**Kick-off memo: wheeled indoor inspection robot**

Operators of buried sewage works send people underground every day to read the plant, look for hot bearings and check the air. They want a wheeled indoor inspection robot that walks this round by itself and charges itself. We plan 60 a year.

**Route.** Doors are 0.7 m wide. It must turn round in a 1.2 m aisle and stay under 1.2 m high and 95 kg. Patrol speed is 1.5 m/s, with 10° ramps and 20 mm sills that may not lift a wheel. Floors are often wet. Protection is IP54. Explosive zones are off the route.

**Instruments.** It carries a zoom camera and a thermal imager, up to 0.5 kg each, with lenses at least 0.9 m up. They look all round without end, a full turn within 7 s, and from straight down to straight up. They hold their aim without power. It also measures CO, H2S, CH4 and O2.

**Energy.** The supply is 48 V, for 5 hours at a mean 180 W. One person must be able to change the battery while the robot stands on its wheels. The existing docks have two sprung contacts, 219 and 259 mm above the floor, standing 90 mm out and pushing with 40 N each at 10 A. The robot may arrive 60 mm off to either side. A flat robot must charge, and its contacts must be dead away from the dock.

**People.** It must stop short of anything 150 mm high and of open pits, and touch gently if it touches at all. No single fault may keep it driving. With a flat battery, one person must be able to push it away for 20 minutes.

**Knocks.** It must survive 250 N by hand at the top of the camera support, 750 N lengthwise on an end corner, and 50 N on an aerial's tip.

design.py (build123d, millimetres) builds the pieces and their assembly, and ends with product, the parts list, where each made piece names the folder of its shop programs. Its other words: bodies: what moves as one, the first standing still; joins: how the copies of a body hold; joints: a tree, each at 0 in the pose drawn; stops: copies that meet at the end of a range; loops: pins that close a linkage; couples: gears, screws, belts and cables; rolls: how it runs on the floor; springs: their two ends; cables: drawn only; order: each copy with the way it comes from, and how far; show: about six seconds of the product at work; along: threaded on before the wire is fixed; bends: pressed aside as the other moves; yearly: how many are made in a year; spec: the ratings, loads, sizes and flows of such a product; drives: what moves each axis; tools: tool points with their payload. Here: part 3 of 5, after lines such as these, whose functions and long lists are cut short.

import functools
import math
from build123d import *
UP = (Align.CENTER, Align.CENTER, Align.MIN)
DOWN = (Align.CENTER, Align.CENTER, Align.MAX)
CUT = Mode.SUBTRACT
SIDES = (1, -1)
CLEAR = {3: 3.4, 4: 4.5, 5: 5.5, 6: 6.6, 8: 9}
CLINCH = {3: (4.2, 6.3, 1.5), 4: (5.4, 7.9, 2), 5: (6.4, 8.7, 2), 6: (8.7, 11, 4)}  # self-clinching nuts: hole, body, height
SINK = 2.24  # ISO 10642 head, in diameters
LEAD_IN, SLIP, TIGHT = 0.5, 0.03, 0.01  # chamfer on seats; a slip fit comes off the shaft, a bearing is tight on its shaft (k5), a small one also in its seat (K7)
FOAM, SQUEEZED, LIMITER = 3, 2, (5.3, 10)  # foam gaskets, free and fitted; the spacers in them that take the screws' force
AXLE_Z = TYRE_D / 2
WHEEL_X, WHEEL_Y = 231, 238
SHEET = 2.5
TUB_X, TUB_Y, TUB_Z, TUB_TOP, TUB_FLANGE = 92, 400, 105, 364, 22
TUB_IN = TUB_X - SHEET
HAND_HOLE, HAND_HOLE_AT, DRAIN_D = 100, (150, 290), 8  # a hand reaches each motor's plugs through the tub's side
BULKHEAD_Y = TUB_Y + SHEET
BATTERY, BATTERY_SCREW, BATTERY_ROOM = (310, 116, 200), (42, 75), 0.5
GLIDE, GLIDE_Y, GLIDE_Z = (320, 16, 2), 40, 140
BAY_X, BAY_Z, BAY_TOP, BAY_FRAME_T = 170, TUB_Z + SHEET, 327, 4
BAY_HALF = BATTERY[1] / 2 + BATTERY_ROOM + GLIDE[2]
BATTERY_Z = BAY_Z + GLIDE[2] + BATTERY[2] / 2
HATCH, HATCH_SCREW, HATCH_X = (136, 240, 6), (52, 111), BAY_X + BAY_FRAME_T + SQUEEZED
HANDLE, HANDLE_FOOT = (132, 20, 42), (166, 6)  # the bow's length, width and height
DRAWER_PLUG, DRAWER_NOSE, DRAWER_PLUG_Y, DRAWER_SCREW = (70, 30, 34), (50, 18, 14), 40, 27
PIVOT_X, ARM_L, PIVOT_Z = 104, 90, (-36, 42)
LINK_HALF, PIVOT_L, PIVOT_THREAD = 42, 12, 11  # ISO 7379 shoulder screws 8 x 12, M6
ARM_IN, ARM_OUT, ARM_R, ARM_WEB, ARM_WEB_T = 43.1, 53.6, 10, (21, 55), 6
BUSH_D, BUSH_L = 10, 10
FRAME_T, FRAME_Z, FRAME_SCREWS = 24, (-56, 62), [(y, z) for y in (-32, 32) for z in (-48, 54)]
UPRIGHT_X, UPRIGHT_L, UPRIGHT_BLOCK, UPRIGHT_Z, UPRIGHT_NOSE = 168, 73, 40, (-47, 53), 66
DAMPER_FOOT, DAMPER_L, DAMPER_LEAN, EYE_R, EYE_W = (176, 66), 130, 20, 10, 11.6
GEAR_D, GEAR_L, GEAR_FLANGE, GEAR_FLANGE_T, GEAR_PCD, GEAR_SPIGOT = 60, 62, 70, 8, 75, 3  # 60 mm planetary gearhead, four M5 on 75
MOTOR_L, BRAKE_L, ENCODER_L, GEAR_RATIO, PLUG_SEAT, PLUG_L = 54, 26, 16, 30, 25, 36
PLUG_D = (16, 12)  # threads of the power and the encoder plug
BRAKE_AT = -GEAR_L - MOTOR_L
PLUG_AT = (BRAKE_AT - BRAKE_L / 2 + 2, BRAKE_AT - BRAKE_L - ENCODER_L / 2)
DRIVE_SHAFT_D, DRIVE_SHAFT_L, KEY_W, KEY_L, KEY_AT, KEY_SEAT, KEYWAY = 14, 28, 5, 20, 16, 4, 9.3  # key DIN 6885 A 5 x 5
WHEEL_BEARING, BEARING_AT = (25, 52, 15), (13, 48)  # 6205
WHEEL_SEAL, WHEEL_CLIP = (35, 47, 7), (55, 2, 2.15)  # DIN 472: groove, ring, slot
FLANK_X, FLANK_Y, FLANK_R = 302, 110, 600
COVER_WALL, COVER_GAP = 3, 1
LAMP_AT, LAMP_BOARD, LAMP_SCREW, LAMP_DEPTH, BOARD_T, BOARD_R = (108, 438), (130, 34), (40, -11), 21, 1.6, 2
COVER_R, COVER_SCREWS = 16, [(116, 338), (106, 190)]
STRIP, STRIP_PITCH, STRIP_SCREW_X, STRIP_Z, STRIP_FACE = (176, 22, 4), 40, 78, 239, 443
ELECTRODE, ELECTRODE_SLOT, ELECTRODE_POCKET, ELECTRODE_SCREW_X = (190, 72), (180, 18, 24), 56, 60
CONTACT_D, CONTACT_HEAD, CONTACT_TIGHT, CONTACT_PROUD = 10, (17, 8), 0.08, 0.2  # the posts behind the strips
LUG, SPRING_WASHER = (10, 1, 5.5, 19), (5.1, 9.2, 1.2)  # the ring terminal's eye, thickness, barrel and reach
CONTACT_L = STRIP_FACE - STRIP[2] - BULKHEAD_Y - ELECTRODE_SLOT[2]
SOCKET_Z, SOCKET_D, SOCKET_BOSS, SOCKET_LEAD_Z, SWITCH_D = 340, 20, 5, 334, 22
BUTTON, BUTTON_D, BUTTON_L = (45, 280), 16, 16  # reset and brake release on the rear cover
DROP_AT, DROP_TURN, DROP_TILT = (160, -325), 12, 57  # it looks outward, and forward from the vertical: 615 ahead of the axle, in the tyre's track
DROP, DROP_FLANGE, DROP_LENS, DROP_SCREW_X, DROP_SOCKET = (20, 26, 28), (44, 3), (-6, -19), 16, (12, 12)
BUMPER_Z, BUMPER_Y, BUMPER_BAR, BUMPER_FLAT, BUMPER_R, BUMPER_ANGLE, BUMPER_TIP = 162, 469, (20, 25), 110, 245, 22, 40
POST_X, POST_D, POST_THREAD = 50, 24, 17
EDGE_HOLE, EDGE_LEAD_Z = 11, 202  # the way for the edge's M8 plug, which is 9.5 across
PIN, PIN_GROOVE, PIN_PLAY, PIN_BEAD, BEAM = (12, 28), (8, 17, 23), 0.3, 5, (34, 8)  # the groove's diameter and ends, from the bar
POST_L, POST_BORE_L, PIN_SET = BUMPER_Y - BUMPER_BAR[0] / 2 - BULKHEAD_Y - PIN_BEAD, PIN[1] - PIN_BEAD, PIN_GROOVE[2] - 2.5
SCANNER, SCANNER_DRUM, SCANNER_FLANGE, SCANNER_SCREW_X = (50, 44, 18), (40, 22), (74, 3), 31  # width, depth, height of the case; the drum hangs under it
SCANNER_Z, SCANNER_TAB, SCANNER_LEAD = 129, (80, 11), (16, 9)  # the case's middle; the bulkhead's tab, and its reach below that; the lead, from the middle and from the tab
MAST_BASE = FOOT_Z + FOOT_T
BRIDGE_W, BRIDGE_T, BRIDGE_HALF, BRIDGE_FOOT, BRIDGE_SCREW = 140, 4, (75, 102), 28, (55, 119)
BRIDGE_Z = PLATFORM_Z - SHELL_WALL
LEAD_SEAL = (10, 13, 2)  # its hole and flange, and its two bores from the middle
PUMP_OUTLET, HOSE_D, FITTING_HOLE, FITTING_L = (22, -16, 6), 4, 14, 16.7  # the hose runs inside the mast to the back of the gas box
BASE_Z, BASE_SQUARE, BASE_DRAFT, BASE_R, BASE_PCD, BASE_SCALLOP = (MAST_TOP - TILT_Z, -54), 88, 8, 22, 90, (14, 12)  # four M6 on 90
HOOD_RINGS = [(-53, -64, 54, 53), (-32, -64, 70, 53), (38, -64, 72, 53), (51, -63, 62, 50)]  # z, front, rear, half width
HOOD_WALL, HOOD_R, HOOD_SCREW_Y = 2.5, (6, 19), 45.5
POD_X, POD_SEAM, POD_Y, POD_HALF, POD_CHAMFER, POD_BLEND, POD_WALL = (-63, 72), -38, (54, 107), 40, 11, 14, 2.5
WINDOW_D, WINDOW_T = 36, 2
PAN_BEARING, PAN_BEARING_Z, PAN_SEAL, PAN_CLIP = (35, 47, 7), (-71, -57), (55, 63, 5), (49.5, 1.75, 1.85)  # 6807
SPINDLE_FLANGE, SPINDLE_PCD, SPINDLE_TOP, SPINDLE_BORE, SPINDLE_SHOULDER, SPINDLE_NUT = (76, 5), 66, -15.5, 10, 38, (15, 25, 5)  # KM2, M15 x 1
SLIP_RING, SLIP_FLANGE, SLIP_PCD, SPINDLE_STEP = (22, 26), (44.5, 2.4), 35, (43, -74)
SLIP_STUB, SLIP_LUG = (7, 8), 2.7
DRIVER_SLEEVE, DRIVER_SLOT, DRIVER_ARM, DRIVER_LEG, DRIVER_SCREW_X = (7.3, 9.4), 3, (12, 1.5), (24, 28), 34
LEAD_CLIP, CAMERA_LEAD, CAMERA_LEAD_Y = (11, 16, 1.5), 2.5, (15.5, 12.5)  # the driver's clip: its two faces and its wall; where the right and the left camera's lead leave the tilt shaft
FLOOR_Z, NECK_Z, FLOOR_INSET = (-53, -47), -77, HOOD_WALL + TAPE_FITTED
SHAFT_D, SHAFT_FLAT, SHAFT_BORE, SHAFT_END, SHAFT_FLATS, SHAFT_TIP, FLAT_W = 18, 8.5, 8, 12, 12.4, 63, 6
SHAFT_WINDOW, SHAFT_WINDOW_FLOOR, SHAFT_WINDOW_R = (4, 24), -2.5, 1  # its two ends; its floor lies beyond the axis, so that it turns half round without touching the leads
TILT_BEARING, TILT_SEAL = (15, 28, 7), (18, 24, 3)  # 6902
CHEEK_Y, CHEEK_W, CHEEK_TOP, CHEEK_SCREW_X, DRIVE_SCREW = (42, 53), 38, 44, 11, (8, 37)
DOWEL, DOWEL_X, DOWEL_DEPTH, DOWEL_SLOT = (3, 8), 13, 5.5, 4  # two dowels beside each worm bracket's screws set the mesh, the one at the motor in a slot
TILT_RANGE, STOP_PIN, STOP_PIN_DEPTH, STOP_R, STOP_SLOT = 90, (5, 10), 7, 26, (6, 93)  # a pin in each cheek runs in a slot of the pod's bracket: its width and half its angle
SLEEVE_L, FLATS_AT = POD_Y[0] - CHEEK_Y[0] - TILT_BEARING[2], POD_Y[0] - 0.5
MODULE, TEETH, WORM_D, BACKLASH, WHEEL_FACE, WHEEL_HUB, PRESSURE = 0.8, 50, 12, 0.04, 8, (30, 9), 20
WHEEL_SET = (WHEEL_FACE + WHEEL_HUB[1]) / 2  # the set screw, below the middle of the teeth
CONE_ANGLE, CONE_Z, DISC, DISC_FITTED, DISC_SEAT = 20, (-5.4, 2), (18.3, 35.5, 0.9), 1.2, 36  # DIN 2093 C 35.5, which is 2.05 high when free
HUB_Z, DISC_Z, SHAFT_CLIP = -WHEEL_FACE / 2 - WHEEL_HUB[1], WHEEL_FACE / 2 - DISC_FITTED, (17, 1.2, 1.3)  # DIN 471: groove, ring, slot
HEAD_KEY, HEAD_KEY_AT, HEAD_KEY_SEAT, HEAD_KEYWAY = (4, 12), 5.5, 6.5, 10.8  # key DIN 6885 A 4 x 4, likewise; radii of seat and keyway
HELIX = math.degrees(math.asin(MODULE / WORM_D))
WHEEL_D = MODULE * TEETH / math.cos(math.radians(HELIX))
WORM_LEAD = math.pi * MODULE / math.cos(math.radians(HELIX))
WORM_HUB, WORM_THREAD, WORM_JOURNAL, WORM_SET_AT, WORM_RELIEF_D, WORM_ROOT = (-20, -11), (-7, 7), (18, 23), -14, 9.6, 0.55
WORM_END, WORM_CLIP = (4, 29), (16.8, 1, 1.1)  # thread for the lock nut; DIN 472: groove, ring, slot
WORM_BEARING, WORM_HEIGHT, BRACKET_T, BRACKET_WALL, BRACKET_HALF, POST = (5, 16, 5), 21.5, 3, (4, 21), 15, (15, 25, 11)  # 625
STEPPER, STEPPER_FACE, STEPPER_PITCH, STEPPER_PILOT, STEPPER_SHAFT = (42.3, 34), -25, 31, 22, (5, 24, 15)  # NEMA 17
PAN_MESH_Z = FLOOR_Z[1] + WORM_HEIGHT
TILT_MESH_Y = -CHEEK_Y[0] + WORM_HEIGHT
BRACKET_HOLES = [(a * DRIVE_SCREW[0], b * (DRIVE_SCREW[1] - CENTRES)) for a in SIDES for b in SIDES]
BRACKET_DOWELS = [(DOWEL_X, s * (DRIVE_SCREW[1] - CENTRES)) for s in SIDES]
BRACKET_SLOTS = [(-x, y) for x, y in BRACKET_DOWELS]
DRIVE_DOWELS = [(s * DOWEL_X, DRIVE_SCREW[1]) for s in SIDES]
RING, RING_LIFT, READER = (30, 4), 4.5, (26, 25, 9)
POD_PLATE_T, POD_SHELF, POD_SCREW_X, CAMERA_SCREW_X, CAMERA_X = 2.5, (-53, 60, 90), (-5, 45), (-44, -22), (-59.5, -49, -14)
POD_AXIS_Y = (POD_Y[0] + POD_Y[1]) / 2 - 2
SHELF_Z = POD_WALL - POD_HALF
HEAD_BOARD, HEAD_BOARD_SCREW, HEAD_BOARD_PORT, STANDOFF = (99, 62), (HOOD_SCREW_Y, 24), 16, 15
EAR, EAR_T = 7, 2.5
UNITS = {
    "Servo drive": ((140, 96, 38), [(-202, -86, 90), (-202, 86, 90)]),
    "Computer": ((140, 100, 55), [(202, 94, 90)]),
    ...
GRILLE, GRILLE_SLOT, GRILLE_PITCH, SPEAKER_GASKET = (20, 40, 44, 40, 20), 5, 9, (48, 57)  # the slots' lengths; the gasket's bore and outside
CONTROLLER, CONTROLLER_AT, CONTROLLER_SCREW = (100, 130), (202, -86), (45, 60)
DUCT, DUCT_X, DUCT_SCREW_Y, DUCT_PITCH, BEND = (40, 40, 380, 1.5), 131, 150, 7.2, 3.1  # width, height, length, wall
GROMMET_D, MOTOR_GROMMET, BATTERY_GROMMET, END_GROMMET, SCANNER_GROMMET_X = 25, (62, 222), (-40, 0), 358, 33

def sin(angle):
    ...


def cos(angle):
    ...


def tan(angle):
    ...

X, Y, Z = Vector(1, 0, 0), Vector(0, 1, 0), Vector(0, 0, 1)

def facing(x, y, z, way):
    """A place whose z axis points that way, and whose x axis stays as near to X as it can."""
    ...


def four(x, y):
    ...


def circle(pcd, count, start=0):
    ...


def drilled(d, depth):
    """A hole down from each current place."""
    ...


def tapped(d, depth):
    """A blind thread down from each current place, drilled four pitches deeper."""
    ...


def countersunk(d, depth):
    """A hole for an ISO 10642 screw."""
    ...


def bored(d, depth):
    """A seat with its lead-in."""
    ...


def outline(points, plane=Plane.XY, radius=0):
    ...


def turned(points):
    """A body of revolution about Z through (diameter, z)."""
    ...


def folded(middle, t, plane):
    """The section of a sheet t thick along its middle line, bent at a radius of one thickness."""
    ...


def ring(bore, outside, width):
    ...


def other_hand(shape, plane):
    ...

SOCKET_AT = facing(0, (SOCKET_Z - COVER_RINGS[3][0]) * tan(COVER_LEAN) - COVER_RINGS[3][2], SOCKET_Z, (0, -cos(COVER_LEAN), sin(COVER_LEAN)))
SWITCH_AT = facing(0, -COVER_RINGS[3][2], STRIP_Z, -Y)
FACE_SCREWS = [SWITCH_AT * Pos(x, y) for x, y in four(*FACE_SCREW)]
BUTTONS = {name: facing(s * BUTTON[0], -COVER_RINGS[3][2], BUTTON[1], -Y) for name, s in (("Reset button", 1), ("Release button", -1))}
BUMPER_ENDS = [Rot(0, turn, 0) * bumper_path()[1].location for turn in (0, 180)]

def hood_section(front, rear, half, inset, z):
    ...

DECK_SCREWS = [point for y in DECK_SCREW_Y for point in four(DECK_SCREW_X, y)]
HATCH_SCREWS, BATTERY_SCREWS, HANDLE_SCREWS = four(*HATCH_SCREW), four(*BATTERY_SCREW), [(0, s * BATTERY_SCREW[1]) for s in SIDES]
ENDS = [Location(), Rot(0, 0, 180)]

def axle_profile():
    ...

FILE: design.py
def make_motor_stator():
    with BuildPart() as stator:
        turned([(8.1, BRAKE_AT), (GEAR_D, BRAKE_AT), (GEAR_D, -GEAR_L), (8.1, -GEAR_L), (8.1, -GEAR_L - 8), (31, -GEAR_L - 8), (31, BRAKE_AT + 8), (8.1, BRAKE_AT + 8)])
    return stator.part


def make_motor_rotor():
    with BuildPart() as rotor:
        tail = BRAKE_AT - BRAKE_L - 4
        turned([(0, tail), (8, tail), (8, BRAKE_AT + 8.1), (30, BRAKE_AT + 8.1), (30, -GEAR_L - 8.1), (8, -GEAR_L - 8.1), (8, -42), (0, -42)])
    return rotor.part


def motor_end(z, length, shaft, socket, socket_at):
    """A section of the motor's tail, with a threaded socket on a flat."""
    with BuildPart() as part:
        with Locations((0, 0, z - length / 2)):
            Cylinder(GEAR_D / 2 - 1, length)
            with Locations((0, PLUG_SEAT)):
                Box(GEAR_D, GEAR_D, length, align=(Align.CENTER, Align.MIN, Align.CENTER), mode=CUT)
            with Locations((0, 0, length / 2)):
                drilled(8.2, shaft)
        with Locations(facing(0, PLUG_SEAT, socket_at, Y)):
            drilled(socket, 9)
    return part.part


def make_motor_brake():
    """Spring-applied: it is open only while it has 24 V."""
    return motor_end(BRAKE_AT, BRAKE_L, BRAKE_L, PLUG_D[0], PLUG_AT[0])


def make_motor_encoder():
    return motor_end(BRAKE_AT - BRAKE_L, ENCODER_L, 5, PLUG_D[1], PLUG_AT[1])


def make_motor_plug(d):
    with BuildPart() as plug:
        turned([(0, -8), (d, -8), (d, 0), (d + 3, 0), (d + 3, 10), (d + 1, 11), (d + 1, 26), (d - 3, PLUG_L), (0, PLUG_L)])
    return plug.part


# ---------------------------------------------------------------- inside the head


def spindle_profile():
    (flange, t), seat, neck, thread = SPINDLE_FLANGE, PAN_BEARING[0] + TIGHT, SHAFT_D - SLIP, SPINDLE_NUT[0]
    foot, step, relief = BASE_Z[0], PAN_BEARING_Z[1] + PAN_BEARING[2] - 0.3, PAN_MESH_Z + WHEEL_FACE / 2 - 1.5
    return [
        *[(flange - 2 * SLIP, foot), (flange - 2 * SLIP, foot + t - 0.5), (flange - 1, foot + t), (SPINDLE_STEP[0], foot + t), SPINDLE_STEP],
        *[(SPINDLE_SHOULDER, SPINDLE_STEP[1]), (SPINDLE_SHOULDER, PAN_BEARING_Z[0])],
        *[(seat, PAN_BEARING_Z[0]), (seat, step - 0.5), (seat - 1, step), (neck, step), (neck, relief - 0.5), (neck - 1, relief)],
        *[(thread - 1.5, relief), (thread - 1.5, relief + 2), (thread, relief + 2), (thread, SPINDLE_TOP - 0.7), (thread - 1.4, SPINDLE_TOP)],
    ]


def key_seat(plane):
    with BuildSketch(plane) as seat:
        SlotOverall(*HEAD_KEY[::-1])
    extrude(seat.sketch, HEAD_KEY[0], mode=CUT)


def make_spindle():
    """Stands fast in the base; the head turns round it, and the slip ring lies in its foot."""
    foot = BASE_Z[0]
    with BuildPart() as spindle:
        turned([(SPINDLE_BORE, foot), *spindle_profile(), (SPINDLE_BORE + 2 * LEAD_IN, SPINDLE_TOP), (SPINDLE_BORE, SPINDLE_TOP - LEAD_IN)])
        with Locations(facing(0, 0, foot, -Z)):
            bored(*SLIP_RING)
            with Locations(*circle(SPINDLE_PCD, 4)):
                countersunk(3, SPINDLE_FLANGE[1])
            with Locations(*circle(SLIP_PCD, 3)):
                tapped(3, 6.5)
        key_seat(Plane((0, HEAD_KEY_SEAT, PAN_MESH_Z - HEAD_KEY_AT), x_dir=Z, z_dir=Y))
        with Locations((SHAFT_FLAT, 0, PAN_MESH_Z - WHEEL_SET)):
            Box(2, SHAFT_D, FLAT_W, align=(Align.MIN, Align.CENTER, Align.CENTER), mode=CUT)
    return spindle.part


def make_pan_spacer():
    return ring(PAN_BEARING[0] + 0.1, SPINDLE_SHOULDER, PAN_BEARING_Z[1] - PAN_BEARING_Z[0] - PAN_BEARING[2])


def washer_profile():
    t = FLOOR_Z[1] - PAN_BEARING_Z[1] - PAN_BEARING[2]
    return [(SPINDLE_SHOULDER, 0), (SPINDLE_SHOULDER, t - 0.5), (SHAFT_D + 3, t - 0.5), (SHAFT_D + 3, t + RING_LIFT)]


def make_pan_washer():
    """Passes the nut's force to the bearings' inner rings."""
    profile = washer_profile()
    with BuildPart() as washer:
        turned([(SHAFT_D, 0), *profile, (SHAFT_D, profile[-1][1])])
    return washer.part


def floor_outline():
    return hood_section(*HOOD_RINGS[0][1:], FLOOR_INSET, FLOOR_Z[0])


FLOOR_THREADS = [*four(*DRIVE_SCREW), (DRIVER_SCREW_X, 0)]


def make_head_floor():
    (low, high), (groove, clip, slot) = FLOOR_Z, PAN_CLIP
    with BuildPart() as floor:
        extrude(floor_outline(), high - low)
        turned([(0, NECK_Z), (PAN_SEAL[0] - 2, NECK_Z), (PAN_SEAL[0], NECK_Z + 1), (PAN_SEAL[0], low), (0, low)])
        with Locations(facing(0, 0, NECK_Z, -Z)):
            bored(PAN_BEARING[1] - TIGHT, PAN_BEARING_Z[1] + PAN_BEARING[2] - NECK_Z)
            drilled(PAN_BEARING[1] - 4, high - NECK_Z)
        with Locations((0, 0, PAN_BEARING_Z[0])):
            drilled(groove, slot)
        with Locations(*[facing(x, y, low, -Z) for x, y in four(CHEEK_SCREW_X, HOOD_SCREW_Y)]):
            countersunk(3, high - low)
        with Locations(*[(x, y, high) for x, y in FLOOR_THREADS]):
            drilled(3, high - low)
        with Locations(*[(x, y, high) for x, y in DRIVE_DOWELS]):
            drilled(DOWEL[0] - TIGHT, high - low)
    return floor.part


def make_cheek():
    """Its inner face lies at z = 0, and y points up from the tilt axis."""
    t, low, z = CHEEK_Y[1] - CHEEK_Y[0], FLOOR_Z[1], HOOD_SCREW_Y - CHEEK_Y[0]
    with BuildPart() as cheek:
        with Locations((0, low)):
            Box(CHEEK_W, CHEEK_TOP - low, t, align=(Align.CENTER, Align.MIN, Align.MIN))
        with Locations((0, 0, t)):
            bored(TILT_SEAL[1], t)
        with Locations(facing(0, 0, 0, -Z)):
            bored(TILT_BEARING[1] - TIGHT, TILT_BEARING[2])
        with Locations(*[facing(s * DRIVE_SCREW[0], DRIVE_SCREW[1], 0, -Z) for s in SIDES]):
            tapped(3, 6.5)
        with Locations(*[facing(x, y, 0, -Z) for x, y in DRIVE_DOWELS]):
            drilled(DOWEL[0] - TIGHT, DOWEL_DEPTH)
            drilled(DOWEL[0] - 0.3, DOWEL_DEPTH + 1)
        with Locations((0, STOP_R, t)):
            drilled(STOP_PIN[0] - TIGHT, STOP_PIN_DEPTH)
            drilled(STOP_PIN[0] - 0.3, STOP_PIN_DEPTH + 1)
        with Locations(*[facing(s * CHEEK_SCREW_X, low, z, -Y) for s in SIDES], *[facing(x, y, z, (x, 0, 0)) for x, y in four(CHEEK_W / 2, HEAD_BOARD_SCREW[1])]):
            tapped(3, 7.5)
        with Locations(facing(0, CHEEK_TOP, z, Y)):
            tapped(3, 10.5)
    return cheek.part

def shaft_profile():
    """From the middle of the tilt shaft to one end."""
    middle, seat, flats = SHAFT_D - SLIP, TILT_BEARING[0] + TIGHT, POD_Y[0] + POD_PLATE_T - 0.5
    relief = [(SHAFT_END - 1.4, flats), (SHAFT_END - 1.4, flats + 1.5), (SHAFT_END, flats + 1.5)]
    return [(middle, 0), (middle, CHEEK_Y[0] - 0.3), (middle - 0.6, CHEEK_Y[0]), (seat, CHEEK_Y[0]), (seat, flats - 0.3), (seat - 0.6, flats), *relief, (SHAFT_END, SHAFT_TIP - 0.7), (SHAFT_END - 1.4, SHAFT_TIP)]


CLIP_GROOVES = [TILT_MESH_Y + HUB_Z - SHAFT_CLIP[1], TILT_MESH_Y + WHEEL_FACE / 2 + SHAFT_CLIP[1] - SHAFT_CLIP[2]]  # their lower flanks


def make_tilt_shaft():
    """The cameras' leads lie on its axis and leave by its window; two circlips hold the clutch together."""
    half, (start, end) = [*shaft_profile()[1:], (SHAFT_BORE, SHAFT_TIP)], SHAFT_WINDOW
    with BuildPart() as shaft:
        turned([(d, -z) for d, z in half[::-1]] + half)
        with BuildSketch(Plane.YZ):
            with Locations((SHAFT_WINDOW_FLOOR, start)):
                RectangleRounded(SHAFT_D, end - start, SHAFT_WINDOW_R, align=Align.MIN)
        extrude(amount=SHAFT_D, both=True, mode=CUT)
        with Locations(*[(0, 0, z) for z in CLIP_GROOVES]):
            add(ring(SHAFT_CLIP[0], SHAFT_D, SHAFT_CLIP[2]), mode=CUT)
        with Locations(*[(0, y, z) for y, z in four(SHAFT_FLATS / 2 + 2, FLATS_AT + 5)]):
            Box(SHAFT_D, 4, 10, mode=CUT)
        with Locations((0, -SHAFT_FLAT, TILT_MESH_Y - WHEEL_SET)):
            Box(SHAFT_D, 2, FLAT_W, align=(Align.CENTER, Align.MAX, Align.CENTER), mode=CUT)
        key_seat(Plane((HEAD_KEY_SEAT, 0, TILT_MESH_Y - HEAD_KEY_AT), x_dir=Z, z_dir=X))
    return shaft.part


def sleeve_profile():
    return [(TILT_SEAL[0] - LEAD_IN, 0), (TILT_SEAL[0], 2 * LEAD_IN), (TILT_SEAL[0], SLEEVE_L)]


def make_tilt_sleeve():
    """The pod's nut clamps its bracket against this and the bearing's inner ring; the seal runs on it."""
    bore = TILT_BEARING[0] + 0.1
    with BuildPart() as sleeve:
        turned([(bore, 0), *sleeve_profile(), (bore, SLEEVE_L)])
    return sleeve.part


def cone_d(z):
    """The clutch cone's diameter at this height."""
    return WHEEL_HUB[0] - 2 * (z - CONE_Z[0]) * tan(CONE_ANGLE)


def hub_profile():
    return [(WHEEL_HUB[0], HUB_Z), *[(cone_d(z), z) for z in CONE_Z]]


def make_clutch_hub():
    """Keyed to the spindle or the tilt shaft; the worm wheel sits on its cone."""
    top = CONE_Z[1]
    with BuildPart() as hub:
        turned([(0, HUB_Z), *hub_profile(), (0, top)])
        with Locations(facing(0, 0, HUB_Z, -Z)):
            bored(SHAFT_D, top - HUB_Z)
        Box(HEAD_KEYWAY, HEAD_KEY[0], -2 * HUB_Z, align=(Align.MIN, Align.CENTER, Align.CENTER), mode=CUT)
        with Locations(facing(0, -WHEEL_HUB[0] / 2, -WHEEL_SET, -Y)):
            drilled(3, WHEEL_HUB[0] / 2)
    return hub.part


def make_disc_spring():
    """At its fitted height, 0.85 lower than it is when free."""
    bore, outside, t = DISC
    with BuildPart() as spring:
        turned([(outside, 0), (outside, t), (bore, DISC_FITTED), (bore, DISC_FITTED - t)])
    return spring.part


def make_worm_wheel():
    """Bronze, right-handed, with the middle of a tooth on +x at z = 0. The clutch keeps the teeth under 300 N, which is 115 MPa at their roots.
    Run in with its hardened worm, the flanks bear 350 MPa at the 0.7 N m that full pods ask, and 650 at the rated torque. It has no throat"""
    r, pressure = WHEEL_D / 2, math.atan(tan(PRESSURE) / cos(HELIX))
    base, root, tip = r * math.cos(pressure), r - 1.25 * MODULE, r + MODULE
    twist = math.degrees(WHEEL_FACE * tan(HELIX) / r)

    def flank(radius, middle, side):
        at = math.acos(base / radius)
        angle = middle + side * (math.pi / (2 * TEETH) - BACKLASH / (2 * r) + math.tan(pressure) - pressure - math.tan(at) + at)
        return radius * math.cos(angle), radius * math.sin(angle)

    with BuildSketch(Plane.XY.offset(-WHEEL_FACE / 2)) as teeth:
        with BuildLine():
            for k in range(TEETH):
                here, there = (math.radians(n * 360 / TEETH - twist / 2) for n in (k, k + 1))
                for side in SIDES:
                    ThreePointArc(*[flank(radius, here, side) for radius in (root, r, tip)])
                Line(flank(tip, here, -1), flank(tip, here, 1))
                Line(flank(root, here, 1), flank(root, there, -1))
        make_face()
    with BuildPart() as wheel:
        add(Solid.extrude_linear_with_rotation(teeth.sketch.face(), (0, 0, 0), (0, 0, WHEEL_FACE), twist))
        Cone(cone_d(-WHEEL_FACE / 2) / 2, cone_d(WHEEL_FACE / 2) / 2, WHEEL_FACE, mode=CUT)
        with Locations((0, 0, WHEEL_FACE / 2)):
            drilled(DISC_SEAT, DISC_FITTED)
    return wheel.part


def worm_profile():
    (start, hub), (first, last), (shoulder, end) = WORM_HUB, WORM_THREAD, WORM_JOURNAL
    tip, journal = WORM_D + 2 * MODULE, WORM_BEARING[0]  # k5 is half as tight on so small a journal
    bevel = (tip - WORM_RELIEF_D) / 2  # takes the feather edges off the thread's ends
    thread = [(WORM_RELIEF_D, first), (tip, first + bevel), (tip, last - bevel), (WORM_RELIEF_D, last)]
    (nut, length), relief = WORM_END, end - 0.3
    seat = [(WORM_RELIEF_D, shoulder - 4), (7.5, shoulder - 4), (7.5, shoulder), (journal + TIGHT / 2, shoulder), (journal + TIGHT / 2, relief - 0.3), (journal - 0.6, relief)]
    stud = [(nut - 1, relief), (nut - 1, relief + 1.3), (nut, relief + 1.3), (nut, length - 0.5), (nut - 1, length)]
    return [(WORM_D, start), (WORM_D, hub), (WORM_RELIEF_D, hub), *thread, *seat, *stud]


def make_worm():
    """One right-handed start, with the middle of its groove on +x at z = 0. Its bearing takes the thrust both ways."""
    root, depth = WORM_D / 2 - 1.25 * MODULE, 2.5 * MODULE
    wide = WORM_ROOT / 2 + depth * tan(PRESSURE)
    with BuildPart() as groove:
        sweep(outline([(root, -WORM_ROOT / 2), (root + depth, -wide), (root + depth, wide), (root, WORM_ROOT / 2)], Plane.XZ), Helix(WORM_LEAD, WORM_LEAD, root), is_frenet=True)
    with BuildPart() as worm:
        turned([(0, WORM_HUB[0]), *worm_profile(), (0, WORM_END[1])])
        for turn in range(-4, 4):
            with Locations((0, 0, turn * WORM_LEAD)):
                add(groove.part, mode=CUT)
        with Locations(facing(0, 0, WORM_HUB[0], -Z)):
            drilled(STEPPER_SHAFT[0], -WORM_HUB[0])
        with Locations(facing(0, WORM_D / 2, WORM_SET_AT, Y)):
            drilled(3, WORM_D / 2)
    return worm.part


def make_worm_bracket():
    """The worm lies along x; either row of holes is used, by the side on which the wheel lies."""
    (wall, half), (near, far, post) = BRACKET_WALL, POST
    along = (Align.MIN, Align.CENTER, Align.MIN)
    with BuildPart() as bracket:
        with Locations((STEPPER_FACE, 0)):
            Box(far - STEPPER_FACE, 2 * BRACKET_HALF, BRACKET_T, align=along)
            Box(wall, 2 * half, WORM_HEIGHT + half, align=along)
        with Locations((near, 0)):
            Box(far - near, 2 * post, WORM_HEIGHT + post, align=along)
        with Locations(facing(STEPPER_FACE, 0, WORM_HEIGHT, -X)):
            bored(STEPPER_PILOT + 0.1, wall)
            with Locations(*four(STEPPER_PITCH / 2, STEPPER_PITCH / 2)):
                drilled(CLEAR[3], wall)
        with Locations(facing(near, 0, WORM_HEIGHT, -X)):
            bored(WORM_BEARING[1] - TIGHT, WORM_JOURNAL[1] - near)
            drilled(12, far - near)
        with Locations(facing(WORM_JOURNAL[0], 0, WORM_HEIGHT, X)):
            drilled(WORM_CLIP[0], WORM_CLIP[2])
        with Locations(*[(x, y, BRACKET_T) for x, y in BRACKET_HOLES]):
            drilled(CLEAR[3], BRACKET_T)
        with Locations(*[(x, y, BRACKET_T) for x, y in BRACKET_DOWELS]):
            drilled(DOWEL[0], BRACKET_T)
        with BuildSketch():
            with Locations(*BRACKET_SLOTS):
                SlotOverall(DOWEL_SLOT, DOWEL[0])
        extrude(amount=BRACKET_T, mode=CUT)
    return bracket.part


def make_stepper():
    side, length = STEPPER
    with BuildPart() as case:
        Box(side, side, length, align=DOWN)
        chamfer(case.edges().filter_by(Axis.Z), 4.5)
        Cylinder(STEPPER_PILOT / 2, 2, align=UP)
        with Locations((0, 0, 2)):
            drilled(STEPPER_SHAFT[0] + 0.1, length - 2)
        with Locations((0, 0, -8)):
            drilled(22.4, length - 17)
        with Locations(*four(STEPPER_PITCH / 2, STEPPER_PITCH / 2)):
            drilled(3, 4.5)
    return case.part


def make_stepper_rotor():
    d, length, flat_l = STEPPER_SHAFT
    with BuildPart() as rotor:
        turned([(0, 5 - STEPPER[1]), (d, 5 - STEPPER[1]), (d, 9.1 - STEPPER[1]), (22, 9.1 - STEPPER[1]), (22, -8.1), (d - TIGHT, -8.1), (d - TIGHT, length - 0.3), (d - 0.6, length), (0, length)])
        with Locations((0, d / 2 - 0.5, length)):
            Box(d, d, flat_l, align=(Align.CENTER, Align.MIN, Align.MAX), mode=CUT)
    return rotor.part


def make_encoder_ring():
    return ring(SHAFT_D + 0.02, *RING)


def make_encoder_reader():
    """Faces the ring from +y, with the ring's axis at the origin."""
    width, length, height = READER
    with BuildPart() as reader:
        with Locations((0, RING[0] / 2 + 0.6)):
            Box(width, length, BRACKET_T, align=(Align.CENTER, Align.MIN, Align.MIN))
            Box(width / 2, length / 2, height, align=(Align.CENTER, Align.MIN, Align.MIN))
        with Locations(*[(s * DRIVE_SCREW[0], DRIVE_SCREW[1], BRACKET_T) for s in SIDES]):
            drilled(CLEAR[3], BRACKET_T)
    return reader.part


def make_slip_ring():
    d, length = SLIP_RING
    with BuildPart() as case:
        turned([(0, 0), (d - 2 * SLIP, 0), (d - 2 * SLIP, length), (7.1, length), (7.1, length - 2), (12.1, length - 2), (12.1, 2), (0, 2)])
        Cylinder(SLIP_FLANGE[0] / 2, SLIP_FLANGE[1], align=DOWN)
        with Locations(*circle(SLIP_PCD, 3)):
            drilled(CLEAR[3], SLIP_FLANGE[1])
    return case.part


def make_slip_ring_rotor():
    length, (d, stub) = SLIP_RING[1], SLIP_STUB
    with BuildPart() as rotor:
        turned([(0, 2.1), (12, 2.1), (12, length - 2.1), (d, length - 2.1), (d, length + stub), (0, length + stub)])
        with Locations((0, 0, length + 1)):  # the driving lug
            Box(d / 2 + 1, SLIP_LUG, stub - 1, align=(Align.MAX, Align.CENTER, Align.MIN))
    return rotor.part


def make_slip_ring_driver():
    """Turns the slip ring's rotor with the head, and lines the spindle's bore. Its slot lets the leads in from the side, and takes the rotor's lug.
    Its clip holds the cameras' leads behind the tilt shaft's window, so that the tilt only twists them."""
    (bore, outside), (width, t), (near, far), floor = DRIVER_SLEEVE, DRIVER_ARM, DRIVER_LEG, FLOOR_Z[1]
    low, top, toe = BASE_Z[0] + SLIP_RING[1] + 1, SPINDLE_TOP + 0.5 + t, DRIVER_SCREW_X + 5
    side = [(0, top), (far, top), (far, floor + BRACKET_T), (toe, floor + BRACKET_T), (toe, floor), (near, floor), (near, top - t - 3), (near - 3, top - t), (0, top - t)]
    (front, back, wall), (right, left) = LEAD_CLIP, CAMERA_LEAD_Y
    r = CAMERA_LEAD / 2 + wall
    clip = [(width / 2 - 2, top - t), (width / 2 + 2, top - t), (right + r, -r), (right + r, r), (left - r, r), (left - r, -r), (width / 2 - 2, top + 2)]
    with BuildPart() as driver:
        extrude(outline(side, Plane.XZ), width / 2, both=True)
        with BuildSketch(Plane.YZ.offset(front)):
            add(outline(clip))
            with Locations(((left + right) / 2, 0)):
                SlotCenterToCenter(right - left, CAMERA_LEAD, mode=CUT)
                Rectangle(0.8 * CAMERA_LEAD, r, align=(Align.CENTER, Align.MIN), mode=CUT)
        extrude(amount=back - front)
        turned([(0, low), (outside, low), (outside, top), (0, top)])
        with Locations((0, 0, top)):
            drilled(bore, top - low)
            Box(outside, DRIVER_SLOT, top - low, align=(Align.MAX, Align.CENTER, Align.MAX), mode=CUT)
        with Locations((DRIVER_SCREW_X, 0, floor + BRACKET_T)):
            drilled(CLEAR[3], BRACKET_T)
    return driver.part


def pod_line():
    y = POD_Y[0] + POD_PLATE_T / 2
    return [(y, -SHELF_Z - 0.5), (y, SHELF_Z + POD_PLATE_T / 2), (POD_SHELF[2], SHELF_Z + POD_PLATE_T / 2)]


def make_right_pod_bracket():
    """Closes the pod's inner side and sits on the shaft's flats; its shelf carries camera and cover. The slot's ends stop a pod that is turned by hand."""
    (front, rear, edge), top = POD_SHELF, -SHELF_Z - 0.5
    nose_x, tail_x, knee = POD_X[0] + 3, POD_X[1] - 3, SHELF_Z + 7
    with BuildPart() as bracket:
        extrude(folded(pod_line(), POD_PLATE_T, Plane.YZ), POD_X[1], both=True)
        extrude(outline([(front, SHELF_Z), (rear, SHELF_Z), (rear, knee), (tail_x, knee + 3), (tail_x, top - 4.5), (rear, top), (front, top), (nose_x, top - 3), (nose_x, knee + 3), (front, knee)], Plane.XZ), edge, both=True, mode=Mode.INTERSECT)
        with BuildSketch(Plane.XZ.offset(-POD_Y[0])):
            Circle(TILT_BEARING[0] / 2 + 0.1)
            Rectangle(SHAFT_FLATS + 0.1, SHAFT_D, mode=Mode.INTERSECT)
            with BuildLine(mode=Mode.PRIVATE):
                way = CenterArc((0, 0), STOP_R, 90 - STOP_SLOT[1], 2 * STOP_SLOT[1])
            SlotArc(way, STOP_SLOT[0])
        extrude(amount=-POD_PLATE_T, mode=CUT)
        with Locations(*[facing(x, POD_AXIS_Y, SHELF_Z, -Z) for x in CAMERA_SCREW_X]):
            countersunk(3, POD_PLATE_T)
        with Locations(*[facing(x, POD_AXIS_Y, SHELF_Z, -Z) for x in POD_SCREW_X]):
            drilled(CLINCH[3][0], POD_PLATE_T)
    return bracket.part


def make_left_pod_bracket():
    return other_hand(make_right_pod_bracket(), Plane.XZ)


def make_camera(lens):
    """A camera block on its foot; it looks along -x."""
    tip, front, rear = CAMERA_X
    with BuildPart() as camera:
        with Locations((front, 0, 0)):
            Box(rear - front, 38, 38, align=(Align.MIN, Align.CENTER, Align.CENTER))
            Box(rear - front, 18, -SHELF_Z - POD_PLATE_T, align=(Align.MIN, Align.CENTER, Align.MAX))
        with Locations(facing(front, 0, 0, -X)):
            Cylinder(lens / 2, front - tip, align=UP)
        with Locations(*[facing(x, 0, SHELF_Z + POD_PLATE_T, -Z) for x in CAMERA_SCREW_X]):
            drilled(3, 7)
    return camera.part


def make_window():
    with BuildPart() as window:
        Cylinder(WINDOW_D / 2, WINDOW_T, align=UP)
    return window.part


# ---------------------------------------------------------------- boards and bought electrics


def board(size, screws, port=0):
    with BuildPart() as blank:
        with BuildSketch():
            RectangleRounded(*size, BOARD_R)
            with Locations(*screws):
                Circle(1.6, mode=CUT)
            if port:
                Circle(port / 2, mode=CUT)
        extrude(amount=BOARD_T)
    return blank.part


LAMP_SCREWS = [(s * LAMP_SCREW[0], LAMP_SCREW[1]) for s in SIDES]


def make_lamp_board():
    return board(LAMP_BOARD, LAMP_SCREWS)


def make_controller_board():
    return board(CONTROLLER, four(*CONTROLLER_SCREW))


def make_head_board():
    return board(HEAD_BOARD, four(*HEAD_BOARD_SCREW), HEAD_BOARD_PORT)


def make_unit(name):
    """A cased unit with two ears, a strip of sockets along its top, and cooling fins if it is wide."""
    length, width, height = UNITS[name][0]
    with BuildPart() as unit:
        Box(length, width, height - 5, align=UP)
        fillet(unit.edges().filter_by(Axis.Z), 3)
        with BuildSketch():
            RectangleRounded(length + 2 * EAR + 10, 20, 3)
            with GridLocations(length + 2 * EAR, 0, 2, 1):
                Circle(CLEAR[4] / 2, mode=CUT)
        extrude(amount=EAR_T)
        Box(length - 4, 12, height, align=UP)
        for y in range(14, width // 2 - 2, 7) if width > 60 else ():
            with GridLocations(0, 2 * y, 1, 2):
                Box(length - 8, 2, height, align=UP)
    return unit.part


def make_loudspeaker():
    """Its waterproof cone faces down, inside the seat for the gasket."""
    (d, _, height), (bore, outside) = UNITS["Loudspeaker"][0], SPEAKER_GASKET
    with BuildPart() as speaker:
        with BuildSketch():
            RectangleRounded(d + 2 * EAR + 10, 20, 3)
            with GridLocations(d + 2 * EAR, 0, 2, 1):
                Circle(CLEAR[4] / 2, mode=CUT)
        extrude(amount=EAR_T)
        Cylinder(d / 2, height, align=UP)
        chamfer(speaker.edges().group_by(Axis.Z)[-1], 6)
        Cylinder(outside / 2 + 0.25, SQUEEZED, align=UP, mode=CUT)
        with Locations((0, 0, SQUEEZED)):
            Cone(bore / 2 - 1, 8, 10, align=UP, mode=CUT)
    return speaker.part


def make_speaker_gasket():
    """At its free thickness."""
    return ring(*SPEAKER_GASKET, FOAM)


def make_cable_duct():
    width, height, length, wall = DUCT
    with BuildPart() as duct:
        Box(width, length, height, align=UP)
        with Locations((0, 0, wall)):
            Box(width - 2 * wall, length, height, align=UP, mode=CUT)
            with GridLocations(0, 2 * DUCT_SCREW_Y, 1, 2):
                drilled(CLEAR[4], wall)
        with Locations((0, 0, 10)):
            with GridLocations(0, 20, 1, length // 20 - 1):
                Box(width, 8, height, align=UP, mode=CUT)
    return duct.part


LENS_AT = facing(0, *DROP_LENS, (0, -sin(DROP_TILT), -cos(DROP_TILT)))


def make_drop_sensor():
    """Hangs from z = 0; its socket goes up through the deck, with a seal round it."""
    with BuildPart() as sensor:
        Box(*DROP, align=DOWN)
        split(bisect_by=Plane(LENS_AT), keep=Keep.BOTTOM)
        with BuildSketch():
            RectangleRounded(DROP_FLANGE[0], DROP[1], 4)
            with GridLocations(2 * DROP_SCREW_X, 0, 2, 1):
                Circle(CLEAR[4] / 2, mode=CUT)
        extrude(amount=-DROP_FLANGE[1])
        Cylinder(DROP_SOCKET[0] / 2, DROP_SOCKET[1], align=UP)
        with Locations(LENS_AT):
            Cylinder(6, 2, align=UP)
    return sensor.part


def make_panel_part(d, length, head):
    """A threaded barrel behind the panel, and a head of (diameter, height) rings before it."""
    with BuildPart() as part:
        turned([(0, -length), (d, -length), (d, 0), *head, (0, head[-1][1])])
    return part.part


def make_push_button():
    return make_panel_part(BUTTON_D, BUTTON_L, [(19, 0), (19, 2), (13, 2), (13, 4)])


def make_liner(hole, bore, flange, length, tight=0.3):
    with BuildPart() as liner:
        turned([(bore, -length), (hole - 0.6, -length), (hole + tight, 1 - length), (hole + tight, 0), (flange, 0), (flange, 1), (bore, 1)])
    return liner.part


def make_grommet(panel):
    d = GROMMET_D
    with BuildPart() as grommet:
        turned([(d - 6, -panel - 2), (d, -panel - 2), (d + 2, -panel), (d, -panel), (d, 0), (d + 6, 0), (d + 6, 2), (d - 6, 2)])
    return grommet.part


def make_drain_plug():
    d = DRAIN_D
    with BuildPart() as plug:
        turned([(0, -SHEET - 2), (d - 1, -SHEET - 2), (d + 1.2, -SHEET), (d, -SHEET), (d, 0), (d + 5, 0), (d + 4, 1.5), (0, 1.5)])
    return plug.part


def make_hand_hole_plug():
    d = HAND_HOLE
    with BuildPart() as plug:
        turned([(0, 0), (d - 6, 0), (d - 6, -SHEET - 2), (d - 1, -SHEET - 2), (d + 1.6, -SHEET), (d, -SHEET), (d, 0), (d + 10, 0), (d + 8, 2), (0, 2)])
    return plug.part


def make_lead_seal():
    """Slit, so that it goes round two leads once their plugs are through the hole; the slits are left out"""
    (hole, flange, pitch), length = LEAD_SEAL, MAST_BASE - BRIDGE_Z + BRIDGE_T
    with BuildPart() as seal:
        turned([(0, -length), (hole - 0.6, -length), (hole + 1.2, 1 - length), (hole + 1.2, 0), (flange, 0), (flange, 2), (0, 2)])
        with Locations(*[(s * pitch, 0, 2) for s in SIDES]):
            drilled(3, length + 2)
    return seal.part


# ---------------------------------------------------------------- standard parts

HEADS = {  # diameter and height
    "Cap": {3: (5.5, 3), 5: (8.5, 5), 6: (10, 6), 8: (13, 8)},
    "Button": {3: (5.7, 1.65), 4: (7.6, 2.2), 5: (9.5, 2.75), 6: (10.5, 3.3)},
    "Tapping": {2.9: (5.5, 2.4), 3.5: (6.6, 2.9), 4.2: (8, 3.5)},
}


def hexagon(across, z, height, mode=Mode.ADD):
    with BuildSketch(Plane.XY.offset(z)) as sketch:
        RegularPolygon(across / 2, 6, major_radius=False)
    extrude(sketch.sketch, height, mode=mode)


def make_screw(kind, d, length):
    wide, high = HEADS[kind][d] if kind in HEADS else (SINK * d, 0)
    heads = {
        "Cap": [(d, 0), (wide, 0), (wide, 0.9 * high), (0.9 * wide, high)],
        "Button": [(d, 0), (wide, 0), (wide, 0.15 * high), (0.85 * wide, 0.55 * high), (0.5 * wide, high)],
        "Tapping": [(d, 0), (wide, 0), (wide, 0.55 * high), (0.65 * wide, high)],
        "Sunk": [(d, (d - wide) / 2), (wide, 0)],
        "Set": [(d, 0)],
    }
    with BuildPart() as screw:
        turned([(0, -length), (0.8 * d, -length), (d, 0.1 * d - length), *heads[kind], (0, high)])
        hexagon((0.8 if kind == "Cap" else 0.55) * d, high, -0.4 * d, CUT)
    return screw.part


def make_nut(d, across, height, collar=0):
    with BuildPart() as nut:
        hexagon(across, 0, height)
        Cylinder(0.47 * across, height + collar, align=UP)
        Cylinder(d / 2, height + collar, align=UP, mode=CUT)
    return nut.part


def make_slotted_nut(d, outside, height):
    with BuildPart() as nut:
        turned([(d, 0), (0.84 * outside, 0), (outside, 0.25 * height), (outside, height), (d, height)])
        with PolarLocations(outside / 2, 4):
            Box(4, 4, height, align=UP, mode=CUT)
    return nut.part


def make_clinch_nut(d):
    shank, body, height = CLINCH[d]
    with BuildPart() as nut:
        turned([(d, -0.9), (shank, -0.9), (shank, 0), (body, 0), (body, height), (d, height)])
    return nut.part


def make_insert():
    with BuildPart() as insert:
        turned([(5, -8), (6, -8), (6, 0), (5, 0)])
    return insert.part


def make_standoff():
    with BuildPart() as standoff:
        hexagon(5.5, 0, STANDOFF)
        Cylinder(1.5, 6, align=DOWN)
        with Locations((0, 0, STANDOFF)):
            drilled(3, 6)
    return standoff.part


def make_shoulder_screw():
    with BuildPart() as screw:
        turned([(0, -PIVOT_THREAD), (5, -PIVOT_THREAD), (6, 0.5 - PIVOT_THREAD), (6, -2.6), (4.6, -2.6), (4.6, 0), (8 - SLIP, 0), (8 - SLIP, PIVOT_L), (13, PIVOT_L), (13, PIVOT_L + 5), (12, PIVOT_L + 5.5), (0, PIVOT_L + 5.5)])
        hexagon(4, PIVOT_L + 5.5, -3.3, CUT)
    return screw.part


def make_bush():
    with BuildPart() as bush:
        turned([(8 + SLIP, 1 - BUSH_L), (BUSH_D - 1, 1 - BUSH_L), (BUSH_D, 1.8 - BUSH_L), (BUSH_D, 0), (15, 0), (15, 1), (8 + SLIP, 1)])
    return bush.part


def make_inner_ring(bore, outside, width):
    return ring(bore, bore + 0.32 * (outside - bore), width)


def make_outer_ring(bore, outside, width):
    return ring(bore + 0.36 * (outside - bore), outside, width)


def make_seal(shaft, outside, width):
    """A lip seal with its air side at z = 0."""
    room = outside - shaft
    with BuildPart() as seal:
        lip = [(0.7, 1), (0.7, 0.3), (0.3, 0.3), (0.3, 0.95), (0, 0.75), (0, 0.65), (0.15, 0.3), (0.15, 0)]
        turned([(outside, 0), (outside, width), *[(shaft + a * room, b * width) for a, b in lip]])
    return seal.part


def make_circlip(groove, t, slot):
    with BuildPart() as clip:
        with BuildSketch():
            Circle(groove / 2)
            Circle(groove / 2 - min(4, groove / 8), mode=CUT)
            Rectangle(min(7, groove / 5), groove, align=(Align.CENTER, Align.MAX), mode=CUT)
        extrude(amount=t)
    return clip.part


def make_shaft_circlip():
    groove, t, slot = SHAFT_CLIP
    with BuildPart() as clip:
        with BuildSketch():
            Circle(groove / 2 + 2.4)
            Circle(groove / 2, mode=CUT)
            Rectangle(2, groove, align=(Align.CENTER, Align.MAX), mode=CUT)
        extrude(amount=t)
    return clip.part


def make_key(width, length):
    with BuildPart() as key:
        with BuildSketch():
            SlotOverall(length, width)
        extrude(amount=width)
    return key.part


def make_dowel(d, length):
    with BuildPart() as dowel:
        Cylinder(d / 2, length, align=UP)
        chamfer(dowel.edges().filter_by(GeomType.CIRCLE), d / 10)
    return dowel.part


def make_hose_fitting():
    with BuildPart() as fitting:
        turned([(0, -4), (4, -4), (5, -3.5), (5, 0), (9.8, 0), (9.8, 14.5), (5.9, 14.5), (5.9, 15.6), (8, 15.6), (8, FITTING_L), (0, FITTING_L)])
        hexagon(10, 0, 4)
        with Locations((0, 0, FITTING_L)):
            drilled(HOSE_D + 0.2, 15)
            drilled(2.5, 2 * FITTING_L)
    return fitting.part


def make_gland():
    with BuildPart() as gland:
        turned([(0, -8), (12, -8), (12, 5.5), (16.7, 5.5), (16.7, 16), (12, 22), (0, 22)])
        hexagon(15, 0, 3.5)
        Cylinder(2.5, 60, mode=CUT)
    return gland.part


# ---------------------------------------------------------------- where each copy stands, and the order in which it is fitted

PLACES, BODIES, JOINS, ORDER = {}, {"chassis": []}, [], []


def point(at, *local):
    return [round(v, 3) for v in (at * Pos(*local)).position]


def along(at, way=Z):
    return [round(v, 5) for v in (at * Pos(way)).position - at.position]


def copy(name, at, body="chassis"):
    PLACES.setdefault(name, []).append(at)
    BODIES.setdefault(body, []).append(f"{name}-{len(PLACES[name])}")
    return BODIES[body][-1]


def put(steps, copies, way=None, travel=0):
    steps.append({"put": copies, **({"from": list(way), "travel": travel} if steps else {})})
    return copies


def fit(steps, name, places, travel=0, way=Z, body="chassis", **joins):
    """Copies of one piece, each of which comes in along its own way; press=, glue= or weld= name what they are joined to."""
    places, ways = [places] if isinstance(places, Location) else places, {}
    copies = [copy(name, at, body) for at in places]
    for one, at in zip(copies, places):
        ways.setdefault(tuple(along(at, way)), []).append(one)
        JOINS.extend([one, other, how] for how, others in joins.items() for other in ([others] if isinstance(others, str) else others))
    for direction, same in ways.items():
        put(steps, same, direction, travel)
    return copies[0] if len(copies) == 1 else copies


def screws(steps, kind, places, body="chassis"):
    """kind is a screw's name without the word: "Cap M6x35"."""
    return fit(steps, kind.replace(" ", " screw "), places, float(kind.split("x")[-1]) + 2, body=body)


def reach_in(steps, *moves):
    """The last step's way goes on round a corner."""
    step = steps[-1]
    step["path"] = [[v * step["travel"] for v in step["from"]], *[list(move) for move in moves]]
    del step["from"], step["travel"]


def mount(steps, name, group, way, travel):
    """What was built on the bench goes in as one."""
    steps.append({"group": name, "steps": group})
    steps.append({"put": [f"@{name}"], "from": list(way), "travel": travel})


def bearing(steps, name, at, way, travel, outer, inner):
    """outer and inner are the bodies of its two rings."""
    return put(steps, [copy(f"{name} outer ring", at, outer), copy(f"{name} inner ring", at, inner)], along(at, way), travel)


def panel(steps, name, at, wall, d):
    """A part that goes through a panel, and its nut."""
    part = fit(steps, name, at, 60)
    fit(steps, f"Panel nut M{d}", at * facing(0, 0, -wall, -Z), 45)
    return part


def standing(points, z, way=Z):
    return [facing(x, y, z, way) for x, y in points]


DRAWER_PLUG_AT = facing(-BAY_X, 0, BATTERY_Z + DRAWER_PLUG_Y, X)


def build_tub():
    floor = fit(ORDER, "Tub floor", Location())
    walls = [fit(ORDER, "Bay wall", end * facing(0, -BAY_HALF, 0, -Y), 20, Y, weld=floor) for end in ENDS]
    roof = fit(ORDER, "Bay roof", Pos(0, 0, BAY_TOP), 20, weld=walls)
    sides = [fit(ORDER, "Side plate", end, BAY_X - TUB_IN + 10, X, weld=[floor, roof, *walls]) for end in ENDS]
    fit(ORDER, "Bay end", facing(-BAY_X - SHEET, 0, 0, X), 20, -Z, weld=[floor, roof, *walls])
    group = []
    frame = fit(group, "Bay frame", facing(BAY_X, 0, BATTERY_Z, X), weld=[floor, roof, *walls])
    fit(group, "Clinch nut M5", [facing(BAY_X, y, BATTERY_Z + z, -X) for y, z in HATCH_SCREWS], 10, press=frame)
    mount(ORDER, "bay frame", group, X, 20)
    beams = [fit(ORDER, "Bumper beam", end * facing(0, BEAM[1] - TUB_Y, BUMPER_Z, -Y), 20, weld=sides) for end in ENDS]
    bulkheads = [fit(ORDER, "Bulkhead", end * facing(0, -TUB_Y, 0, -Y), 20, weld=[floor, beam, *sides]) for end, beam in zip(ENDS, beams)]
    fit(ORDER, "Glide strip", [Pos(0, s * GLIDE_Y, BAY_Z) for s in SIDES], 2 * BAY_X, X, glue=floor)
    for s, wall in zip(SIDES, walls):
        fit(ORDER, "Glide strip", facing(0, -s * BAY_HALF, GLIDE_Z, s * Y), 2 * BAY_X, X, glue=wall)
    fit(ORDER, "Drawer plug", DRAWER_PLUG_AT, 2 * BAY_X + 10)
    screws(ORDER, "Button M4x10", [DRAWER_PLUG_AT * facing(s * DRAWER_SCREW, 0, -SHEET, -Z) for s in SIDES])
    fit(ORDER, "Drain plug", standing([(0, e * WHEEL_Y) for e in SIDES], TUB_Z, -Z), 10)
    for end, side, bulkhead in zip(ENDS, sides, bulkheads):
        fit(ORDER, "Clinch nut M5", [end * facing(x, y, TUB_TOP - SHEET, -Z) for x, y in DECK_SCREWS if x > 0], 10, press=side)
        fit(ORDER, "Clinch nut M6", [end * facing(TUB_IN, e * WHEEL_Y + y, AXLE_Z + z, -X) for e in SIDES for y, z in FRAME_SCREWS], 10, press=side)
        fit(ORDER, "Clinch nut M4", [end * facing(s * SCANNER_SCREW_X, -TUB_Y, SCANNER_Z, Y) for s in SIDES], 5, press=bulkhead)
        fit(ORDER, "Bulkhead grommet", [end * facing(0, -TUB_Y, z, Y) for z in (EDGE_LEAD_Z, STRIP_Z, SOCKET_LEAD_Z)], 15)
        fit(ORDER, "Motor boot", [end * facing(TUB_IN, e * WHEEL_Y, AXLE_Z, -X) for e in SIDES], 10, glue=side)


def build_battery():
    """The drawer goes in last, with the robot on its wheels."""
    at, group = facing(HATCH_X, 0, BATTERY_Z, X), []
    hatch = fit(group, "Battery hatch", at)
    fit(group, "Hatch gasket", at * facing(0, 0, 0, -Z), 10, glue=hatch)
    fit(group, "Limiter", [at * place for place in standing(HATCH_SCREWS, 0, -Z)], 10, glue=hatch)
    fit(group, "Battery", at, 20, -Z)
    screws(group, "Button M6x12", [at * place for place in standing(BATTERY_SCREWS, SHEET)])
    fit(group, "Handle", at * Pos(0, 0, SHEET), 10)
    screws(group, "Button M6x20", [at * place for place in standing(HANDLE_SCREWS, SHEET + HANDLE_FOOT[1])])
    mount(ORDER, "battery", group, X, BATTERY[0] + FLANK_X - HATCH_X + 20)
    screws(ORDER, "Button M5x12", [at * place for place in standing(HATCH_SCREWS, SHEET)])


LUGS = [Plane((s * STRIP_SCREW_X, CONTACT_HEAD[1] - ELECTRODE_SLOT[2] - BULKHEAD_Y, STRIP_Z + s * STRIP_PITCH / 2), x_dir=-s * X, z_dir=Y).location for s in SIDES]

def build_end(name, end):
    wall, inside = end * facing(0, -BULKHEAD_Y, 0, -Y), lambda x, z: end * facing(x, -TUB_Y, z, Y)
    if name == "Front":
        at, group = wall * Pos(0, STRIP_Z), []
        block, posts = fit(group, "Electrode block", at), [at * Pos(x, y, ELECTRODE_SLOT[2]) for x, y in four(STRIP_SCREW_X, STRIP_PITCH / 2)]
        fit(group, "Contact post", posts, 40, -Z, press=block)
        fit(group, "Charging strip", [at * Pos(0, s * STRIP_PITCH / 2, ELECTRODE_SLOT[2] + CONTACT_L) for s in SIDES], 10)
        screws(group, "Sunk M5x12", [post * Pos(0, 0, CONTACT_L + STRIP[2]) for post in posts])
        fit(group, "Ring terminal", LUGS, 20)
        fit(group, "Spring washer", [lug * Pos(0, 0, LUG[1]) for lug in LUGS], 20)
        screws(group, "Cap M5x10", [lug * Pos(0, 0, LUG[1] + SPRING_WASHER[2]) for lug in LUGS])
        mount(ORDER, "electrodes", group, -Y, 20)
        screws(ORDER, "Cap M5x16", [inside(s * ELECTRODE_SCREW_X, STRIP_Z) for s in SIDES])
    group = []
    fit(group, f"{name} cover", end)
    socket = fit(group, "Socket", end * SOCKET_AT, 30)
    fit(group, "Panel nut M20", end * SOCKET_AT * facing(0, 0, -SOCKET_BOSS, -Z), 15)
    fit(group, "Socket insert", end * SOCKET_AT, 10, press=socket)
    fit(group, "Short dust cap", end * SOCKET_AT, 20, press=socket)
    if name == "Rear":
        panel(group, "Main switch", end * SWITCH_AT, COVER_WALL, SWITCH_D)
        for button, at in BUTTONS.items():
            panel(group, button, end * at, COVER_WALL, BUTTON_D)
    mount(ORDER, f"{name.lower()} cover", group, along(end, -Y), 50)
    screws(ORDER, "Tapping 4.2x13", [inside(s * x, z) for x, z in COVER_SCREWS for s in SIDES])
    if name == "Front":
        screws(ORDER, "Button M4x10", FACE_SCREWS)
    fit(ORDER, "Obstacle scanner", wall * Pos(0, SCANNER_Z), 30, -Y)
    screws(ORDER, "Button M4x10", [wall * Pos(s * SCANNER_SCREW_X, SCANNER_Z, SCANNER_FLANGE[1]) for s in SIDES])
    posts = [wall * Pos(s * POST_X, BUMPER_Z) for s in SIDES]
    fit(ORDER, "Bumper post", posts, 50)
    screws(ORDER, "Cap M8x25", [inside(s * POST_X, BUMPER_Z) * Pos(0, 0, BEAM[1]) for s in SIDES])
    at, group = end * Pos(0, -BUMPER_Y, BUMPER_Z), []
    bar = fit(group, "Bumper bar", at)
    fit(group, "Bumper pin", [at * facing(s * POST_X, BUMPER_BAR[0] / 2, 0, Y) for s in SIDES], 30, weld=bar)
    caps = fit(group, "Bumper cap", [at * tip for tip in BUMPER_ENDS], 20, -Z, glue=bar)
    fit(group, "Safety edge", at, 40, glue=[bar, *caps])
    fit(group, "Edge liner", at * facing(0, BUMPER_BAR[0] / 2, 0, Y), 25, press=bar)
    mount(ORDER, f"{name.lower()} bumper", group, along(end, -Y), 40)
    screws(ORDER, "Set M5x8", [post * facing(0, -POST_D / 2, POST_L + PIN_BEAD - PIN_SET, -Y) for post in posts])


def pivots(corner, x, z):
    return [corner * facing(x, s * LINK_HALF, z, s * Y) for s in SIDES]


def build_drive(name, corner):
    """The upright with axle and gearmotor is built on the bench, slid into the tub and hung on its wishbones."""
    upright, wheel, rotor = (f"{name} {part}" for part in ("upright", "wheel", "rotor"))
    frame, at, group = corner * facing(TUB_X, 0, 0, X), corner * facing(UPRIGHT_X, 0, 0, X), []
    fit(ORDER, "Pivot frame", frame, 30)
    screws(ORDER, "Cap M6x35", [frame * Pos(x, y, FRAME_T) for x, y in FRAME_SCREWS])
    housing = fit(group, "Upright", at, body=upright)
    rings = [bearing(group, "Wheel bearing", at * Pos(0, 0, BEARING_AT[1]), -Z, 70, upright, wheel)]
    fit(group, "Wheel spacer", at * Pos(0, 0, BEARING_AT[0] + WHEEL_BEARING[2]), 55, -Z, wheel)
    rings.append(bearing(group, "Wheel bearing", at * Pos(0, 0, BEARING_AT[0]), -Z, 35, upright, wheel))
    fit(group, "Wheel circlip", at * Pos(0, 0, BEARING_AT[0] - WHEEL_CLIP[1]), 20, -Z, upright)
    fit(group, "Wheel seal", at * facing(0, 0, UPRIGHT_L, -Z), 15, -Z, upright, press=housing)
    axle = fit(group, "Axle", at, 80, body=wheel, press=[inner for outer, inner in rings])
    JOINS.extend([outer, housing, "press"] for outer, inner in rings)
    fit(group, "Axle nut", at * facing(0, 0, BEARING_AT[0], -Z), 20, body=wheel)
    fit(group, "Axle plug", at * Pos(0, 0, axle_profile()[-1][1]), 15, body=wheel, press=axle)
    motor = []
    put(motor, [copy(part, at, body) for part, body in (("Gearhead", upright), ("Gear carrier", wheel), ("Motor stator", upright), ("Motor rotor", rotor), ("Motor brake", upright), ("Motor encoder", upright))])
    fit(motor, "Key", at * Plane((KEY_SEAT, 0, KEY_AT), x_dir=Z, z_dir=X).location, 40, body=wheel)
    mount(group, f"{name} gearmotor", motor, along(at, -Z), 40)
    screws(group, "Cap M5x20", [at * facing(x, y, -GEAR_FLANGE_T, -Z) for x, y in circle(GEAR_PCD, 4, 45)], upright)
    mount(ORDER, f"{name} drive", group, along(at), 170)
    for level, z, turn in zip(("lower", "upper"), PIVOT_Z, (0, 180)):
        place, group, body = corner * Pos(PIVOT_X, 0, z) * Rot(turn, 0, 0), [], f"{name} {level} arm"
        arm = fit(group, "Wishbone", place, body=body)
        fit(group, "Bush", [place * facing(x, s * ARM_IN, 0, -s * Y) for x in (0, ARM_L) for s in SIDES], 15, body=body, press=arm)
        mount(ORDER, body, group, along(place, -Z), 60)
        fit(ORDER, "Shoulder screw", pivots(corner, PIVOT_X, z), 30)
        fit(ORDER, "Shoulder screw", pivots(corner, PIVOT_X + ARM_L, z), 30, body=upright)
    for plug, z in zip(("Motor plug", "Encoder plug"), PLUG_AT):
        fit(ORDER, plug, at * facing(0, PLUG_SEAT, z, Y), 20, body=upright)


def damper_place(corner):
    return corner * Pos(DAMPER_FOOT[0], 0, DAMPER_FOOT[1]) * Rot(0, -DAMPER_LEAN, 0)
